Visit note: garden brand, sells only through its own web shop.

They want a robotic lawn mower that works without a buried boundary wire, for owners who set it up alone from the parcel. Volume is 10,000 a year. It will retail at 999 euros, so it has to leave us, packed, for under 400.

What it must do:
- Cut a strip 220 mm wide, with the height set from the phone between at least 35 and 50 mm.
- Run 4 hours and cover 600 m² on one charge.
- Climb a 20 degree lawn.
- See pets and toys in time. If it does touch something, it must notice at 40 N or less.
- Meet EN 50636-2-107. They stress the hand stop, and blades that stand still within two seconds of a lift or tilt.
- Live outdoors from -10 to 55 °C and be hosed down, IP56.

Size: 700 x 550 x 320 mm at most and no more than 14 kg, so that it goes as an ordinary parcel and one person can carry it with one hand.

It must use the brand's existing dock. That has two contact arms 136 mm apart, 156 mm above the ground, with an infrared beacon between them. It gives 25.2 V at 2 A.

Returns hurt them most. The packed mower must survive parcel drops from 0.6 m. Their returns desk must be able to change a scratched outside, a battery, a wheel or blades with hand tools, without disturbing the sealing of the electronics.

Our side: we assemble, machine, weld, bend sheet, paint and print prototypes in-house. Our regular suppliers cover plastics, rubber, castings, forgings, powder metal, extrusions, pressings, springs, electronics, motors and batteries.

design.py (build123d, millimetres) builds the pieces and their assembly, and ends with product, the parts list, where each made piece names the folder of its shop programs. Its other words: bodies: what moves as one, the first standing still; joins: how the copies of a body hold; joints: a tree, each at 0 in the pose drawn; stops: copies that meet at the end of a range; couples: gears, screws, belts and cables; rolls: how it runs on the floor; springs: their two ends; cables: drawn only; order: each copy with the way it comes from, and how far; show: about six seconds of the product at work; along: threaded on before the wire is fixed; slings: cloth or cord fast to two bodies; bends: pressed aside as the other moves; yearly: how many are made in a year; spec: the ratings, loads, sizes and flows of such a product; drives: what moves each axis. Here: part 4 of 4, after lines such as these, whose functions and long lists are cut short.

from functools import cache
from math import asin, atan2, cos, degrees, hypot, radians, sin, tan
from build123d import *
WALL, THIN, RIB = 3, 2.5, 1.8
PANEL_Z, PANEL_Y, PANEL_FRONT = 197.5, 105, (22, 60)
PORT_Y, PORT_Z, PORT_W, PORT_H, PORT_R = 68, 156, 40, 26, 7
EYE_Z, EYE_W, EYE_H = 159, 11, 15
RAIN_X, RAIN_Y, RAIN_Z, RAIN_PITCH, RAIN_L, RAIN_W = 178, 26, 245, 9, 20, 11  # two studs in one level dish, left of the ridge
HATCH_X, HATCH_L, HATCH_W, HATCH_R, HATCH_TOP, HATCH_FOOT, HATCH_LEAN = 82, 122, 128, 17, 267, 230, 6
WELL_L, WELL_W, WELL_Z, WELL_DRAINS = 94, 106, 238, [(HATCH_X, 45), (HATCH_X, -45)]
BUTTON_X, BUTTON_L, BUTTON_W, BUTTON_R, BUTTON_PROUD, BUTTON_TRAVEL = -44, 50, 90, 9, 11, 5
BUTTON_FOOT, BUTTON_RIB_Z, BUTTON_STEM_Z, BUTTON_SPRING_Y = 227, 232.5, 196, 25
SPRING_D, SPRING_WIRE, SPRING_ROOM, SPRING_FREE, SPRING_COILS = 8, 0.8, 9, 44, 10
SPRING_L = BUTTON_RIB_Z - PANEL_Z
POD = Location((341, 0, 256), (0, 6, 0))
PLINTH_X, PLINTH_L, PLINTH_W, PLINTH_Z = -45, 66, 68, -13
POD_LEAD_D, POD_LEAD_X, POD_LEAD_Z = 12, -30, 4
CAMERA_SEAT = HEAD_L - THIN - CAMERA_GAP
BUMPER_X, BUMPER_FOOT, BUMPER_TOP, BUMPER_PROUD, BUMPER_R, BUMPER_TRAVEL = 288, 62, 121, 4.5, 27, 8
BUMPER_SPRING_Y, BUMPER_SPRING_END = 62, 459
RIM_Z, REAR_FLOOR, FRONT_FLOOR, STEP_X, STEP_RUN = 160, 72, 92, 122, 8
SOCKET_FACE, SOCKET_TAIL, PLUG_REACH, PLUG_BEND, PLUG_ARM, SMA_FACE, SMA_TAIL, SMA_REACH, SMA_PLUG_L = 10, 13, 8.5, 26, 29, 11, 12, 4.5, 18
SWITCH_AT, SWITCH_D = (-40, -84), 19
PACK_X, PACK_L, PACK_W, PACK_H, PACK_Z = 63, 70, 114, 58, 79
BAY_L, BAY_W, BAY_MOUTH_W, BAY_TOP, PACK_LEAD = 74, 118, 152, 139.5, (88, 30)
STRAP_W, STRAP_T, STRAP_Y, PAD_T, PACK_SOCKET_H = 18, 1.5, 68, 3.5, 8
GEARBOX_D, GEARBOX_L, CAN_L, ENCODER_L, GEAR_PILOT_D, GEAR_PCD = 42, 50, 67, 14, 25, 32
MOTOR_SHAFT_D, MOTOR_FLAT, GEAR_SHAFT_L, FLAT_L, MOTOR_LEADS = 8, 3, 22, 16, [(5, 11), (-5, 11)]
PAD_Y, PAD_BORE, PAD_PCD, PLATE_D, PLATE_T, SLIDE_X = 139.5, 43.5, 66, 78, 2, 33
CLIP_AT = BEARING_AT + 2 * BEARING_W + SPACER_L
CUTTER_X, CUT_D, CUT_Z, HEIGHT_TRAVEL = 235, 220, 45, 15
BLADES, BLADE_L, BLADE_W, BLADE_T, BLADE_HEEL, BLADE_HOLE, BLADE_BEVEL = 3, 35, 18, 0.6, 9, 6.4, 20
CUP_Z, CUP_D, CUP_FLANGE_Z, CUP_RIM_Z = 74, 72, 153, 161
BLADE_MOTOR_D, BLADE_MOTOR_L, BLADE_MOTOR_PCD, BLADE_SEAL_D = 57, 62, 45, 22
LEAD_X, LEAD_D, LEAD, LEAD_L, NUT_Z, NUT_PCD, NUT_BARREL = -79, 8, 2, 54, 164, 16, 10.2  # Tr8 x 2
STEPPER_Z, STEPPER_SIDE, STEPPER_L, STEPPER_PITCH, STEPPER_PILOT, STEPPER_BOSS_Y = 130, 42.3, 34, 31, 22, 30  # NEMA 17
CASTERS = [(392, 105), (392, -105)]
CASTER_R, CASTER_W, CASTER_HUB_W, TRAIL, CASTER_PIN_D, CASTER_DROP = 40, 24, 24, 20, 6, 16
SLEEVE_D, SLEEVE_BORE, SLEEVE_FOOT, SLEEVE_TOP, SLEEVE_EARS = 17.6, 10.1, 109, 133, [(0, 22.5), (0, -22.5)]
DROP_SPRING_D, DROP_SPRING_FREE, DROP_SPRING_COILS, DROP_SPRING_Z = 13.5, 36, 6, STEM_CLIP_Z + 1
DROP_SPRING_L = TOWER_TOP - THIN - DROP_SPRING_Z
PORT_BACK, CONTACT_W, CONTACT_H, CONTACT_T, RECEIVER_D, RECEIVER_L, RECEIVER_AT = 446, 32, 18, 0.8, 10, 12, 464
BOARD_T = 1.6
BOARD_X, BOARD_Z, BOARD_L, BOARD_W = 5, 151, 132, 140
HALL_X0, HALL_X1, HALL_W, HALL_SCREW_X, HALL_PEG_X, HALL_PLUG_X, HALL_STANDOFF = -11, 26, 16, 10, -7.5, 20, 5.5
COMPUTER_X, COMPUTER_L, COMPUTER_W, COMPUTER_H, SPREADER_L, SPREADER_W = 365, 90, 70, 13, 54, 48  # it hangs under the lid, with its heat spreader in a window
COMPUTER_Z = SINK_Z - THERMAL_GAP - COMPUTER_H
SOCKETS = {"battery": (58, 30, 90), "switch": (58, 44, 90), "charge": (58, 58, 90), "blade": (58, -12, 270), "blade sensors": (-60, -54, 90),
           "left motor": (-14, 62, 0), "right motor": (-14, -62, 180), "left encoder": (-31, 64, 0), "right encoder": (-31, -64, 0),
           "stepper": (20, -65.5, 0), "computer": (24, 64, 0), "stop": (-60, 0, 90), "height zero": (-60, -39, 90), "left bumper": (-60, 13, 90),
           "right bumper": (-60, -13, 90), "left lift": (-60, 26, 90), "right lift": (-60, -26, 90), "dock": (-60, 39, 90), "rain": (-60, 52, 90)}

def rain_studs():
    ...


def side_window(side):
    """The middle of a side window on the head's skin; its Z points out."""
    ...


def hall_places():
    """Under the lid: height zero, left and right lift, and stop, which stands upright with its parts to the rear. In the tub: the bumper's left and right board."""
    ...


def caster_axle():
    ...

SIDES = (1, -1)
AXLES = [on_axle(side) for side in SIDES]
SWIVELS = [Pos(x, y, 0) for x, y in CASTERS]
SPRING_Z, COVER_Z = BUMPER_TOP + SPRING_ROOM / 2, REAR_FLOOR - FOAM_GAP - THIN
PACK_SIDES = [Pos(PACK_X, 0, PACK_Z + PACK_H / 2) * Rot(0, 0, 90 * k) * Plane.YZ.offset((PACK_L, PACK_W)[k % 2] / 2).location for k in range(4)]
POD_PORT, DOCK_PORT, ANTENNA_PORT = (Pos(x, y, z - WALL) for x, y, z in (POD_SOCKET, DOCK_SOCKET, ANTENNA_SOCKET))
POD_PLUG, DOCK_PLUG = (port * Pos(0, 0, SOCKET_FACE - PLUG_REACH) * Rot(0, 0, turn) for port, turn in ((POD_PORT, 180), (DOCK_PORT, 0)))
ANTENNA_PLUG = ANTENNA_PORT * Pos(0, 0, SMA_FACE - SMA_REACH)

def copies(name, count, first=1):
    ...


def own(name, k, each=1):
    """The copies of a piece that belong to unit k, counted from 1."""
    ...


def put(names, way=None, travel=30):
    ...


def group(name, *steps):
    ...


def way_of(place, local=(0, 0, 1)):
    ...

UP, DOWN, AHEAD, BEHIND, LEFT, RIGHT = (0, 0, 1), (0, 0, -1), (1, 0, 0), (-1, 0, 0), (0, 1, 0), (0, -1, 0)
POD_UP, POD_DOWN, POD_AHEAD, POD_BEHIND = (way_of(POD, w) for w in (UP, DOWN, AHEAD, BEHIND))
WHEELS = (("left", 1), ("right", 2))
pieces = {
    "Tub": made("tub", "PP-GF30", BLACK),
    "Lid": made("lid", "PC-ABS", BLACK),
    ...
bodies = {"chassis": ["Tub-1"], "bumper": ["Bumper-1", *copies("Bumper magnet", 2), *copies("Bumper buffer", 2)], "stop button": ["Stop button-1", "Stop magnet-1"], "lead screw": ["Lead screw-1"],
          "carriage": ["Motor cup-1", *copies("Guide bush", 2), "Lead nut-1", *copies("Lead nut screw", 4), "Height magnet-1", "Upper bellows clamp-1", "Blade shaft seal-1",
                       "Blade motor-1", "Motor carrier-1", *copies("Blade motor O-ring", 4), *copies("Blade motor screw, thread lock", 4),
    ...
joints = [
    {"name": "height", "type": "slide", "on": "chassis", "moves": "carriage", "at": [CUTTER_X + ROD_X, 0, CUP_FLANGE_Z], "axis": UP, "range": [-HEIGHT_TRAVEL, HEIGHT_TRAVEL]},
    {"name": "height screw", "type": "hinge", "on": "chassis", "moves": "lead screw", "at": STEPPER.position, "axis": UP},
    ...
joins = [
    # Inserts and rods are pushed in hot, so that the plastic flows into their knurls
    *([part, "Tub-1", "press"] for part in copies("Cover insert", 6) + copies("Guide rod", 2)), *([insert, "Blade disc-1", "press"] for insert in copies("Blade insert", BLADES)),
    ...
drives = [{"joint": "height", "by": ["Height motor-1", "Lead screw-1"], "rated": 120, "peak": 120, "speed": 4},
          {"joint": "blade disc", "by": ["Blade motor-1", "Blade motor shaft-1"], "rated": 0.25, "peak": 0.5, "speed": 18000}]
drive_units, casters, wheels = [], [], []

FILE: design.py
for (side, k), axle, swivel in zip(WHEELS, AXLES, SWIVELS):
    out, back = way_of(axle), way_of(axle, DOWN)
    one = lambda name: f"{name}-{k}"
    bodies[f"{side} wheel"] = [*map(one, ("Gearmotor shaft", "Coupling hub", "Coupling slider", "Wheel shaft", "Bearing spacer", "Shaft circlip", "Wheel hub", "Wheel rim", "Tread", "Wheel washer", "Wheel screw, thread lock", "Wheel face")),
                               *own("Bearing inner ring", k, 2), *own("Wheel face screw", k, 4)]
    bodies[f"{side} fork"] = [*map(one, ("Caster fork", "Caster stem", "Stem clip", "Lift magnet", "Caster pin", "Caster pin clip", "Caster spacer")), *own("Caster bearing inner ring", k, 2), *own("Caster bush", k, 2)]
    bodies[f"{side} caster wheel"] = [one("Caster wheel"), *own("Caster bearing outer ring", k, 2)]
    joints += [{"name": f"{side} drive", "type": "hinge", "on": "chassis", "moves": f"{side} wheel", "at": (axle * Pos(0, 0, CLIP_AT)).position, "axis": [0, 1, 0]},
               {"name": f"{side} caster", "type": "turn-slide", "on": "chassis", "moves": f"{side} fork", "at": (swivel * Pos(0, 0, SLEEVE_FOOT)).position, "axis": UP, "range": [-CASTER_DROP, 0], "lifted": True, "holds_by": "load"},
               {"name": f"{side} caster wheel", "type": "hinge", "on": f"{side} fork", "moves": f"{side} caster wheel", "at": (swivel * caster_axle()).position, "axis": [0, 1, 0]}]
    joins += [[one("Tread"), one("Wheel rim"), "overmould"], [one("Wheel shaft seal"), one("Bearing housing"), "press"], [one("Caster fork"), one("Caster stem"), "overmould"], [one("Lift magnet"), one("Caster stem"), "glue"],
              *([ring, one("Caster wheel"), "press"] for ring in own("Caster bearing outer ring", k, 2)), *([ring, one("Wheel shaft"), "press"] for ring in own("Bearing inner ring", k, 2)),
              [one("Bore circlip"), one("Bearing housing"), "snap"], [one("Shaft circlip"), one("Wheel shaft"), "snap"],
              [one("Stem clip"), one("Caster stem"), "snap"], [one("Caster pin clip"), one("Caster pin"), "snap"]]
    drives.append({"joint": f"{side} drive", "by": [one("Gearmotor gearbox"), one("Gearmotor shaft")], "rated": 5, "peak": 8, "speed": 250})
    bearing = lambda name, n, way, travel: put([f"{name} {ring} ring-{2 * k - 2 + n}" for ring in ("inner", "outer")], way, travel)
    drive_units += [  # the bearings are pressed onto the bare shaft, and slide into the housing; the coupling plugs together, and parts when the four screws are out
        group(f"{side} axle", put(one("Wheel shaft")), bearing("Bearing", 1, out, 70), put(one("Bearing spacer"), out, 60), bearing("Bearing", 2, out, 70), put(one("Shaft circlip"), out, 40),
              put(one("Bearing housing"), back, 60), put(one("Bore circlip"), out, 40), put(one("Wheel shaft seal"), out, 40), put(f"Motor gasket-{2 * k}", back)),
        group(f"{side} drive unit", put([*map(one, ("Gearmotor gearbox", "Gearmotor can", "Gearmotor shaft"))]), put(one("Motor plate"), out), put(own("Gearmotor screw, thread lock", k, 4), out),
              put(one("Coupling hub"), out), put(one("Coupling slider"), out), put(f"@{side} axle", out, 40), put(f"Motor gasket-{2 * k - 1}", back, 150)),
        put(f"@{side} drive unit", out, 175), put(own("Drive unit screw", k, 4), out)]
    casters += [
        group(f"{side} caster wheel", put(one("Caster wheel")), bearing("Caster bearing", 1, LEFT, 20), put(one("Caster spacer"), RIGHT), bearing("Caster bearing", 2, RIGHT, 20),
              *(put(bush, way, 20) for bush, way in zip(own("Caster bush", k, 2), (LEFT, RIGHT)))),
        group(f"{side} caster", put(one("Caster stem")), put(one("Caster fork"), DOWN), put(one("Lift magnet"), UP), put(f"@{side} caster wheel", DOWN, 70), put(one("Caster pin"), LEFT, 45),
              put(one("Caster pin clip"), BEHIND, 15), put(one("Caster sleeve"), UP, 60), put(one("Stem clip"), BEHIND, 18), put(one("Caster spring"), UP)),
        put(f"@{side} caster", DOWN, 90), put(own("Caster screw", k, 2), DOWN, 40)]
    wheels += [
        put(one("Wheel hub"), out), group(f"{side} wheel", put(one("Wheel rim")), put(one("Tread"), out, 70)), put(f"@{side} wheel", out, 70),
        put(one("Wheel washer"), out), put(one("Wheel screw, thread lock"), out), put(one("Wheel face"), out), put(own("Wheel face screw", k, 4), out)]

# Treads and forks are moulded onto their rims and stems, not pushed on
order = [
    *(group(part, put(part), put(ring, way, 40)) for part, ring, way in (("Main switch-1", "Switch O-ring-1", UP), ("Pod socket-1", "Socket O-ring-1", UP), ("Dock socket-1", "Socket O-ring-2", UP),
                                                                         ("Antenna jack-1", "Antenna jack O-ring-1", UP), ("Vent-1", "Vent O-ring-1", DOWN))),
    put("Tub-1"), put(copies("Cover insert", 6), DOWN), put(copies("Guide rod", 2), UP, 80), put("@Main switch-1", DOWN, 45), put("Switch nut-1", UP, 100), put(copies("Hall board", 2, 5), UP, 55),
    group("height drive", put(["Height motor-1", "Lead screw-1"]), put("Stepper plate-1", UP, 60), put(copies("Stepper screw, thread lock", 4), UP)),
    put("@height drive", UP, 100), put(copies("Stepper plate screw", 2), UP, 60),
    group("carriage", put("Motor cup-1"), put("Guide bush-1", UP), put("Guide bush-2", DOWN), put("Height magnet-1", UP), put("Blade shaft seal-1", UP, 100),
          put(copies("Blade motor O-ring", 4), UP, 100), put("Bellows-1", DOWN, 95), {"put": ["Upper bellows clamp-1"], "in_place": "tied"}),
    put("@carriage", UP, 130), {"put": ["Lower bellows clamp-1"], "in_place": "tied"}, put("Lead nut-1", UP, 40), put(copies("Lead nut screw", 4), UP),
    put("Rod bridge-1", UP), put(copies("Bridge screw, thread lock", 2), UP), put(["Blade motor-1", "Blade motor shaft-1"], UP, 140), put("Motor carrier-1", DOWN),
    put(copies("Blade motor screw, thread lock", 4), DOWN),
    # The hub goes on before the shield, whose skirt would bar the key from its set screw
    put("Disc hub-1", DOWN), put("Hub set screw, thread lock-1", AHEAD, 20), put("Hub washer-1", DOWN), put("Hub screw, thread lock-1", DOWN),
    put("Blade shield-1", DOWN), put(copies("Shield washer", 4), DOWN), put(copies("Shield screw, thread lock", 4), DOWN),
    *drive_units, *casters,
    put("Main board-1", UP, 50), put(copies("Board screw", 4), UP),
    group("lid", put("Lid-1"), *(put(f"@{part}-1", DOWN, 40) for part in ("Pod socket", "Dock socket", "Antenna jack")), put([*copies("Socket nut", 2), "Antenna jack nut-1"], UP), put("@Vent-1", UP), put("Vent nut-1", DOWN, 40),
          put(copies("Hall board", 4), DOWN, 55), put(copies("Hall board screw", 3), DOWN, 40), put("Keeper washer-1", DOWN), put("Keeper screw-1", DOWN),
          put("Vision computer-1", DOWN, 40), put(copies("Computer screw", 4), DOWN), put("Thermal pad-1", UP), put("Sink gasket-1", UP), put("Heat sink-1", UP), put(copies("Heat sink screw", 4), UP, 40)),
    put("Rim seal-1", UP, 40), put("@lid", UP, 60), put(copies("Lid screw", 14), UP, 40),
    group("battery", put("Battery-1"), put("Battery pad-1", UP), *(put(f"Battery side pad-{k}", way_of(p)) for k, p in enumerate(PACK_SIDES, 1))),
    put("@battery", DOWN, 80), group("strap", put("Battery strap-1"), put("Strap pad-1", UP)), put("@strap", DOWN), put(copies("Strap screw", 2), DOWN),
    group("battery cover", put("Battery cover-1"), put("Cover gasket-1", UP)), put("@battery cover", DOWN), put(copies("Cover screw", 6), DOWN),
    put("Handle-1", DOWN, 60), put(copies("Handle screw", 2), DOWN, 40),
    # The bumper rises ahead of its place, so that its springs clear the tub's nose at their free length; it is pushed back against them and lifted onto the spigots, which then hold it
    group("bumper", put("Bumper-1"), put(copies("Bumper magnet", 2), UP), put(copies("Bumper buffer", 2), BEHIND), put(copies("Bumper spring", 2), UP)),
    {"put": ["@bumper"], "path": [[0, 0, -WALL - 0.6], [SPRING_FREE - SPRING_L + 1, 0, 0], [0, 0, -155]]}, put(copies("Bumper washer", 4), DOWN, 70), put(copies("Bumper screw", 4), DOWN, 75),
    group("charging recess", put("Charging recess-1"), put(copies("Charging contact", 2), AHEAD, 35), put(copies("Contact stud", 2), AHEAD, 45), put(copies("Contact terminal", 2), BEHIND),
          put(copies("Contact washer", 2), BEHIND), put(copies("Contact nut", 2), BEHIND), put("Dock receiver-1", AHEAD)),
    put("@charging recess", AHEAD, 40), put(copies("Recess screw", 2), UP), put("Dock plug-1", UP),
    group("camera face", put("Camera face-1"), put(copies("Front window", 2), POD_AHEAD), put(copies("Lens seal", 2), POD_BEHIND), put("Stereo camera-1", POD_BEHIND), put(copies("Camera screw", 4), POD_AHEAD)),
    group("pod", put("Pod fairing-1"), put("Camera housing-1", POD_AHEAD), put(copies("Head screw", 2), POD_AHEAD, 70),
          *(put(f"Side window-{k}", way_of(POD * side_window(s))) for k, s in enumerate(SIDES, 1)),
          *({"put": [f"Side camera-{k}"], "path": [[6 * v for v in way_of(POD * side_window(s), DOWN)], [60 * v for v in POD_AHEAD]]} for k, s in enumerate(SIDES, 1)),
          put("@camera face", POD_AHEAD, 40), put(copies("Camera face screw", 4), POD_AHEAD)),
    group("stop button", put("Stop button-1"), put("Stop magnet-1", DOWN)),
    group("shell", put("Shell-1"), put(copies("Rain stud", 2), UP), put(copies("Rain terminal", 2), DOWN), put(copies("Rain washer", 2), DOWN), put(copies("Rain nut", 2), DOWN),
          put("@pod", POD_UP, 50), put(copies("Pod screw", 4), POD_DOWN), put("Satellite antenna-1", UP), put(copies("Antenna screw", 2), DOWN), put("Hatch-1", UP, 40),
          put(copies("Hatch screw", 4), DOWN), put(copies("Button spring", 2), UP, 60), put("@stop button", UP, 70), put("Tail panel-1", UP, 70), put(copies("Panel screw", 4), DOWN)),
    put(["Pod plug-1", "Antenna plug-1"], UP), put("@shell", UP, 170), put(copies("Shell screw", 8), DOWN, 40),
    *wheels,
    group("blade disc", put("Blade disc-1"), put(copies("Blade insert", BLADES), DOWN)), put("@blade disc", DOWN), put(copies("Disc screw, thread lock", 3), DOWN),
    put(copies("Blade", BLADES), DOWN), put(copies("Blade screw, thread lock", BLADES), DOWN),
]


def socket(name, rise=0):
    """The top of the plug in one of the main board's sockets."""
    return (BOARD_X + SOCKETS[name][0], SOCKETS[name][1], BOARD_Z + BOARD_T + 11 + rise)


def hall_plug(k, drop=0):
    return tuple((hall_places()[k] * Pos(HALL_PLUG_X, 0, BOARD_T + 7 + drop)).position)


def in_pod(*point):
    return tuple((POD * Pos(*point)).position)


def lead(d, colour, first, points, last, moving=0):
    """A cable through points, with its direction at both ends; its last points may ride on the carriage."""
    points = [Vector(p) for p in points]
    bend = lambda a, b, c: ((b - a).normalized() + (c - b).normalized()).normalized()
    ways = [Vector(first), *map(bend, points, points[1:], points[2:]), Vector(last)]
    return {"d": d, "finish": f"{colour} rubber", "through": [["carriage" if k >= len(points) - moving else "chassis", list(p), list(w)] for k, (p, w) in enumerate(zip(points, ways))]}


def pairs(points, last=UP):
    """A Hall board's lead: two twisted pairs side by side, each a channel with one pole of the supply."""
    return [lead(1.5, colour, UP, [Vector(p) + (0, s * 0.8, 0) for p in points], last) for colour, s in (("white", 1), ("black", -1))]


def looped(name, x, y):
    """From a socket up and over toward (x, y), under the lid."""
    start = Vector(socket(name))
    way = (Vector(x, y, start.Z) - start).normalized()
    return [start, start + way * 13 + (0, 0, 13)]


# Rails
#   21.6 V (25.2 V charged), 10 A fuse: battery, through the main switch, to the wheel bridges (4.5 A peak each), the blade stage (5 A, 9 A peak) and the stepper driver (1 A);
#     the controller keeps their sum under 8 A
#   25.2 V, 2 A: the dock, through the charging contacts, a fuse, a MOSFET and a diode, to the battery; the MOSFET conducts only while the controller asks for it
#     and a comparator finds the pack between 0 and 45 C. On the dock the controller is fed from the contacts, so a flat pack can be charged
#   12 V, 0.08 A: the gate drivers
#   5 V, 3 A: the main board's converter, to the vision computer, the cameras and the blade motor's Hall sensors
#   3.3 V, 0.15 A: controller, inertial sensor, encoders, Hall boards, dock receiver
# Loads and inputs, each with its lead below
#   wheel motors: two MOSFET half bridges and a shunt each; their encoders: the controller's timers. It mows at 0.3 m/s, and creeps where the cameras see an obstacle
#   blade motor: three such half bridges and a shunt; its Hall sensors and its thermistor: the controller, which lowers the current from 90 C
#   height motor: TMC2226; height zero, both bumper sensors and the rain studs: the controller
#   the stop sensor, the two lift sensors together, or a watchdog clear one flip-flop in each of two channels. These shut the gates of all seven half bridges, short the motors and
#     switch off the stepper, and stay so when the button is let go; only a new edge from a running controller sets them again, after a release from the app
#   one caster alone drops on every bump and hollow: the controller reads each lift sensor too, and stops the blades if one stays down for a second, or drops while the mower is raised
#   tilt: the inertial sensor stops the blades when the mower is picked up by its handle or by one side
#   each Hall switch conducts only while it sees its magnet, and only that reads as "run": a broken core, a pulled plug, a lost magnet or a lifted shell stops the mower
#   they are programmed before fitting for magnets of grade N42, on and off: stop 5 and 4 mT (it sees 9 at rest, and lets go after 2.7 of its 5 mm), bumper 3.8 and 3 (5.6 at rest, after 3 of 8 mm),
#     lift 5.3 and 4.3 (35 on the ground, after 12 of 16 mm), height zero 12 and 10
#   cameras, whose leads join in one at the stereo camera, and the antenna: the vision computer, which talks to the controller by a serial line
# All leads from the shell and the nose end in plugs on the lid. Service loops let the battery down out of its bay, and the shell and the lid up, before anything is unplugged
HARNESS_Y, HARNESS_Z = 84, 146  # leads run along both sides of the tub
COMPUTER_PLUGS = [(COMPUTER_X - 7.5, y, COMPUTER_Z - 7) for y in (-17, 0, 17)]
POD_TAIL, DOCK_TAIL, ANTENNA_TAIL = ((port * Pos(0, 0, -tail)).position for port, tail in ((POD_PORT, SOCKET_TAIL), (DOCK_PORT, SOCKET_TAIL), (ANTENNA_PORT, SMA_TAIL)))
POD_ARM, DOCK_ARM = ((plug * Pos(PLUG_ARM - 4, 0, PLUG_BEND)).position for plug in (POD_PLUG, DOCK_PLUG))
NOSE_FORK, NOSE_WAY = (404, 66, 190), (0.9, -0.2, -0.35)  # where the dock's lead parts
cables = [
    lead(4, "red", UP, [(*PACK_LEAD, PACK_Z + PACK_H + PACK_SOCKET_H), (94, 35, 161), (110, 46, 163), (124, 46, 146), (125, 30, 131), (120, 12, 146), (108, 12, 166), (88, 21, 176), (71, 28, 175), socket("battery")], DOWN),
    lead(4, "red", UP, [*looped("switch", 0, -40), (20, -12, 175), (-10, -50, 175), (-28, -72, 172), (*SWITCH_AT, 150), (*SWITCH_AT, REAR_FLOOR + 37)], DOWN),
    lead(5, "black", UP, [*looped("blade", 104, -48), (104, -48, 172), (140, -78, 160), (200, -84, 158), (250, -66, 172), (254, -26, 179), (CUTTER_X + 16, -6, 162), (CUTTER_X + 16, -6, CUP_Z + WALL + BLADE_MOTOR_L)], DOWN, 2),
    lead(3, "blue", UP, [*looped("blade sensors", 0, -50), (20, -52, 174), (70, -56, 174), (104, -64, 168), (140, -84, 158), (204, -90, 157), (256, -68, 171), (260, -24, 179), (CUTTER_X + 21, 0, 162), (CUTTER_X + 21, 0, CUP_Z + WALL + BLADE_MOTOR_L)], DOWN, 2),
    lead(4, "yellow", UP, [*looped("stepper", 80, -80), (84, -80, 160), (112, -52, 118), (118, -14, 104), (CUTTER_X + LEAD_X - STEPPER_SIDE / 2, 0, STEPPER_Z - 28)], AHEAD),
    lead(4, "grey", UP, [*looped("computer", 90, HARNESS_Y), (110, HARNESS_Y, HARNESS_Z), (270, HARNESS_Y - 6, HARNESS_Z), (305, 56, 126), (340, 24, 122), (*COMPUTER_PLUGS[2][:2], 144), COMPUTER_PLUGS[2]], UP),
    *pairs([socket("stop"), (-62, 8, 171), (-70, 50, 166), (-72, 70, 146), (-72, 78, 126), (-72, 88, 144), (-72, 78, 170), (-72, 40, 178), (-66, 8, 177), hall_plug(3, 12), hall_plug(3)], AHEAD),
    *pairs([*looped("height zero", 0, -30), (20, -30, 174), (100, -56, 166), (150, -74, 150), (200, -72, 150), hall_plug(0, 7), hall_plug(0)]),
    *(c for (side, k), s in zip(WHEELS, SIDES) for c in pairs([*looped(f"{side} lift", 0, s * 70), (20, s * 84, 170), (110, s * (HARNESS_Y + 8), HARNESS_Z), (270, s * (HARNESS_Y + 16), HARNESS_Z), (345, s * 104, 136), hall_plug(k, 9), hall_plug(k)])),
    *(c for (side, k), s in zip(WHEELS, SIDES) for c in pairs([*looped(f"{side} bumper", 0, s * 60), (20, s * 78, 172), (110, s * (HARNESS_Y + 4), HARNESS_Z), (270, s * (HARNESS_Y + 12), HARNESS_Z - 4), (318, s * 102, 130),
                                                               hall_plug(k + 3, 8), hall_plug(k + 3)], (0, s, 0))),
    lead(3, "black", UP, [(ANTENNA_PLUG * Pos(0, 0, SMA_PLUG_L)).position, (92, -3, 222), (130, 4, 212), (168, 40, 197), (158, 75, 194), (108, 70, 200), (62, 36, 214), (58, 14, 220), (72, 3, 224),
                          (HATCH_X, 0, WELL_Z - WALL), (HATCH_X, 0, WELL_Z)], UP),
    lead(3, "black", DOWN, [ANTENNA_TAIL, (HATCH_X + 10, -8, 165), (130, -70, HARNESS_Z), (270, -HARNESS_Y + 8, HARNESS_Z - 6), (305, -50, 132), (342, -22, 132), (*COMPUTER_PLUGS[0][:2], 148), COMPUTER_PLUGS[0]], UP),
    lead(4, "black", DOWN, [POD_TAIL, (320, -62, 144), (340, -18, 126), (*COMPUTER_PLUGS[1][:2], 144), COMPUTER_PLUGS[1]], UP),
    lead(2, "blue", UP, [*looped("rain", 0, 30), (20, 6, 177), (70, -40, 177), (104, -72, 160), (140, -HARNESS_Y, HARNESS_Z), (270, -HARNESS_Y, HARNESS_Z - 6), (300, -78, 140), POD_TAIL + (0, 0, -10), POD_TAIL], UP),
    lead(5, "black", BEHIND, [POD_ARM, (255, -76, 202), (205, -70, 200), (185, -35, 200), (205, 0, 201), (260, 10, 202), (295, 3, 206),
                              in_pod(POD_LEAD_X + 2, 0, PLINTH_Z - 18), in_pod(POD_LEAD_X, 0, PLINTH_Z - 2), in_pod(-10, 0, POD_LEAD_Z), in_pod(CAMERA_SEAT - 8, 0, POD_LEAD_Z)], POD_AHEAD),
    *(lead(1.5, "black", POD_BEHIND, [in_pod(CAMERA_SEAT - 8, s * 38, 0), in_pod(31, s * 40, 0), tuple((POD * side_window(s) * Pos(0, 0, -THIN - 7)).position)], way_of(POD * side_window(s))) for s in SIDES),
    *(lead(1.2, "blue", RIGHT, [(x, y - 10, RAIN_Z - WALL - 0.8), (x, y - 24, 236), (x - 26, -30, 212), (x - 22, -76, 199), (205, -84 + s, 199), (255, -76 + s, 206), POD_ARM + (-8, s, 0), POD_ARM + (0, s, 0)], AHEAD)
      for (x, y), s in zip(rain_studs(), SIDES)),
    lead(4, "red", UP, [*looped("charge", 110, 80), (130, HARNESS_Y + 14, HARNESS_Z), (270, HARNESS_Y + 6, HARNESS_Z - 6), (300, 80, 134), DOCK_TAIL + (0, 0, -12), DOCK_TAIL], UP),
    lead(3, "grey", UP, [*looped("dock", 0, 80), (20, 90, 168), (130, HARNESS_Y + 18, HARNESS_Z), (270, HARNESS_Y + 1, HARNESS_Z - 7), (300, 74, 136), DOCK_TAIL + (0, 0, -12), DOCK_TAIL], UP),
    lead(5, "black", AHEAD, [DOCK_ARM, (366, 72, 201), NOSE_FORK], NOSE_WAY),
    lead(2, "red", NOSE_WAY, [NOSE_FORK, (424, 66, 182), (440, PORT_Y, 177), (PORT_BACK - 1, PORT_Y, PORT_Z + 11)], DOWN),
    lead(2, "black", NOSE_WAY, [NOSE_FORK, (422, 50, 184), (428, 0, 182), (430, -50, 181), (440, -PORT_Y, 177), (PORT_BACK - 1, -PORT_Y, PORT_Z + 11)], DOWN),
    lead(3, "grey", NOSE_WAY, [NOSE_FORK, (424, 52, 180), (432, 16, 174), (444, 2, EYE_Z + 5), (RECEIVER_AT - 6, 0, EYE_Z), (RECEIVER_AT, 0, EYE_Z)], AHEAD),
]
for (side, _), s, axle in zip(WHEELS, SIDES, AXLES):  # the flying leads leave the two encoders at different heights, and turn to the rear
    for (name, d, colour), grommet in zip((("motor", 3, "red"), ("encoder", 2.5, "yellow")), MOTOR_LEADS):
        x0, (x, y, z) = socket(f"{side} {name}")[0], (axle * Pos(*grommet, PAD_Y - GEARBOX_L - CAN_L - ENCODER_L - 1)).position
        cables.append(lead(d, colour, UP, [socket(f"{side} {name}"), (x0, s * 74, 172), (x0, s * 85, 160), (x - 8, s * 72, 141), (x - 30, s * 28, 139), (x - 27, s * 2, z + 8), (x - 10, -s * 2.5, z + 1), (x, y, z)], (0, s, 0)))

product = {
    "name": "Robotic lawn mower",
    "yearly": 10000,
    "pieces": pieces,
    "bodies": bodies,
    "joins": joins,
    "joints": joints,
    "drives": drives,
    "couples": [{"follows": "height screw", "drive": "height", "ratio": -360 / LEAD, "between": ["Lead screw-1", "Lead nut-1"]}],  # it is the screw that drives the slide
    "stops": [{"joint": "height", "at": -HEIGHT_TRAVEL, "between": ["Guide bush-2", "Tub-1"]}, {"joint": "height", "at": HEIGHT_TRAVEL, "between": ["Guide bush-1", "Rod bridge-1"]},
              {"joint": "bumper", "at": 0, "between": ["Bumper-1", "Tub-1"]}, {"joint": "bumper", "at": -BUMPER_TRAVEL, "between": ["Bumper-1", "Tub-1"]},
              {"joint": "stop", "at": 0, "between": ["Stop button-1", "Tail panel-1"]}, {"joint": "stop", "at": -BUTTON_TRAVEL, "between": ["Stop button-1", "Shell-1"]}],
    "springs": [*({"copy": f"Bumper spring-{k}", "from": ["chassis", [BUMPER_SPRING_END - SPRING_L, s * BUMPER_SPRING_Y, SPRING_Z]], "to": ["bumper", [BUMPER_SPRING_END, s * BUMPER_SPRING_Y, SPRING_Z]]} for k, s in enumerate(SIDES, 1)),
                *({"copy": f"Button spring-{k}", "from": ["chassis", [BUTTON_X, s * BUTTON_SPRING_Y, PANEL_Z]], "to": ["stop button", [BUTTON_X, s * BUTTON_SPRING_Y, BUTTON_RIB_Z]]} for k, s in enumerate(SIDES, 1)),
                *({"copy": f"Caster spring-{k}", "from": [f"{side} fork", [*p, DROP_SPRING_Z]], "to": ["chassis", [*p, DROP_SPRING_Z + DROP_SPRING_L]]} for (side, k), p in zip(WHEELS, CASTERS))],
    "bends": [[buffer, "Tub-1"] for buffer in copies("Bumper buffer", 2)],
    "slings": [["Bellows-1", "chassis", "carriage"]],  # a rubber bellows, which folds and is never taut
    "rolls": {"along": AHEAD, "wheels": [[f"{side} drive", f"Tread-{k}"] for side, k in WHEELS] + [[f"{side} caster wheel", f"Caster wheel-{k}"] for side, k in WHEELS]},
    "cables": cables,  # a lead of several cores is drawn as one
    "order": order,
    "show": [{"move": {"height": HEIGHT_TRAVEL, "blade disc": 720}, "seconds": 1}, {"move": {"height": -HEIGHT_TRAVEL, "blade disc": 2160}, "seconds": 1},
             {"move": {"roll": 500, "blade disc": 6480}, "seconds": 2.5, "steady": True}, {"move": {"bumper": -BUMPER_TRAVEL}, "seconds": 0.3},
             {"move": {"roll": 250, "bumper": 0, "left caster.turn": 180, "right caster.turn": 180, "blade disc": 7920}, "seconds": 1.2}, {"move": {"stop": -BUTTON_TRAVEL}, "seconds": 0.4}],
    "spec": {"grams": 12000, "volts": 21.6, "watts": 45, "run_hours": 4, "ip": 56, "use": "outdoor", "celsius": [-10, 55], "rpm": 3000},
}
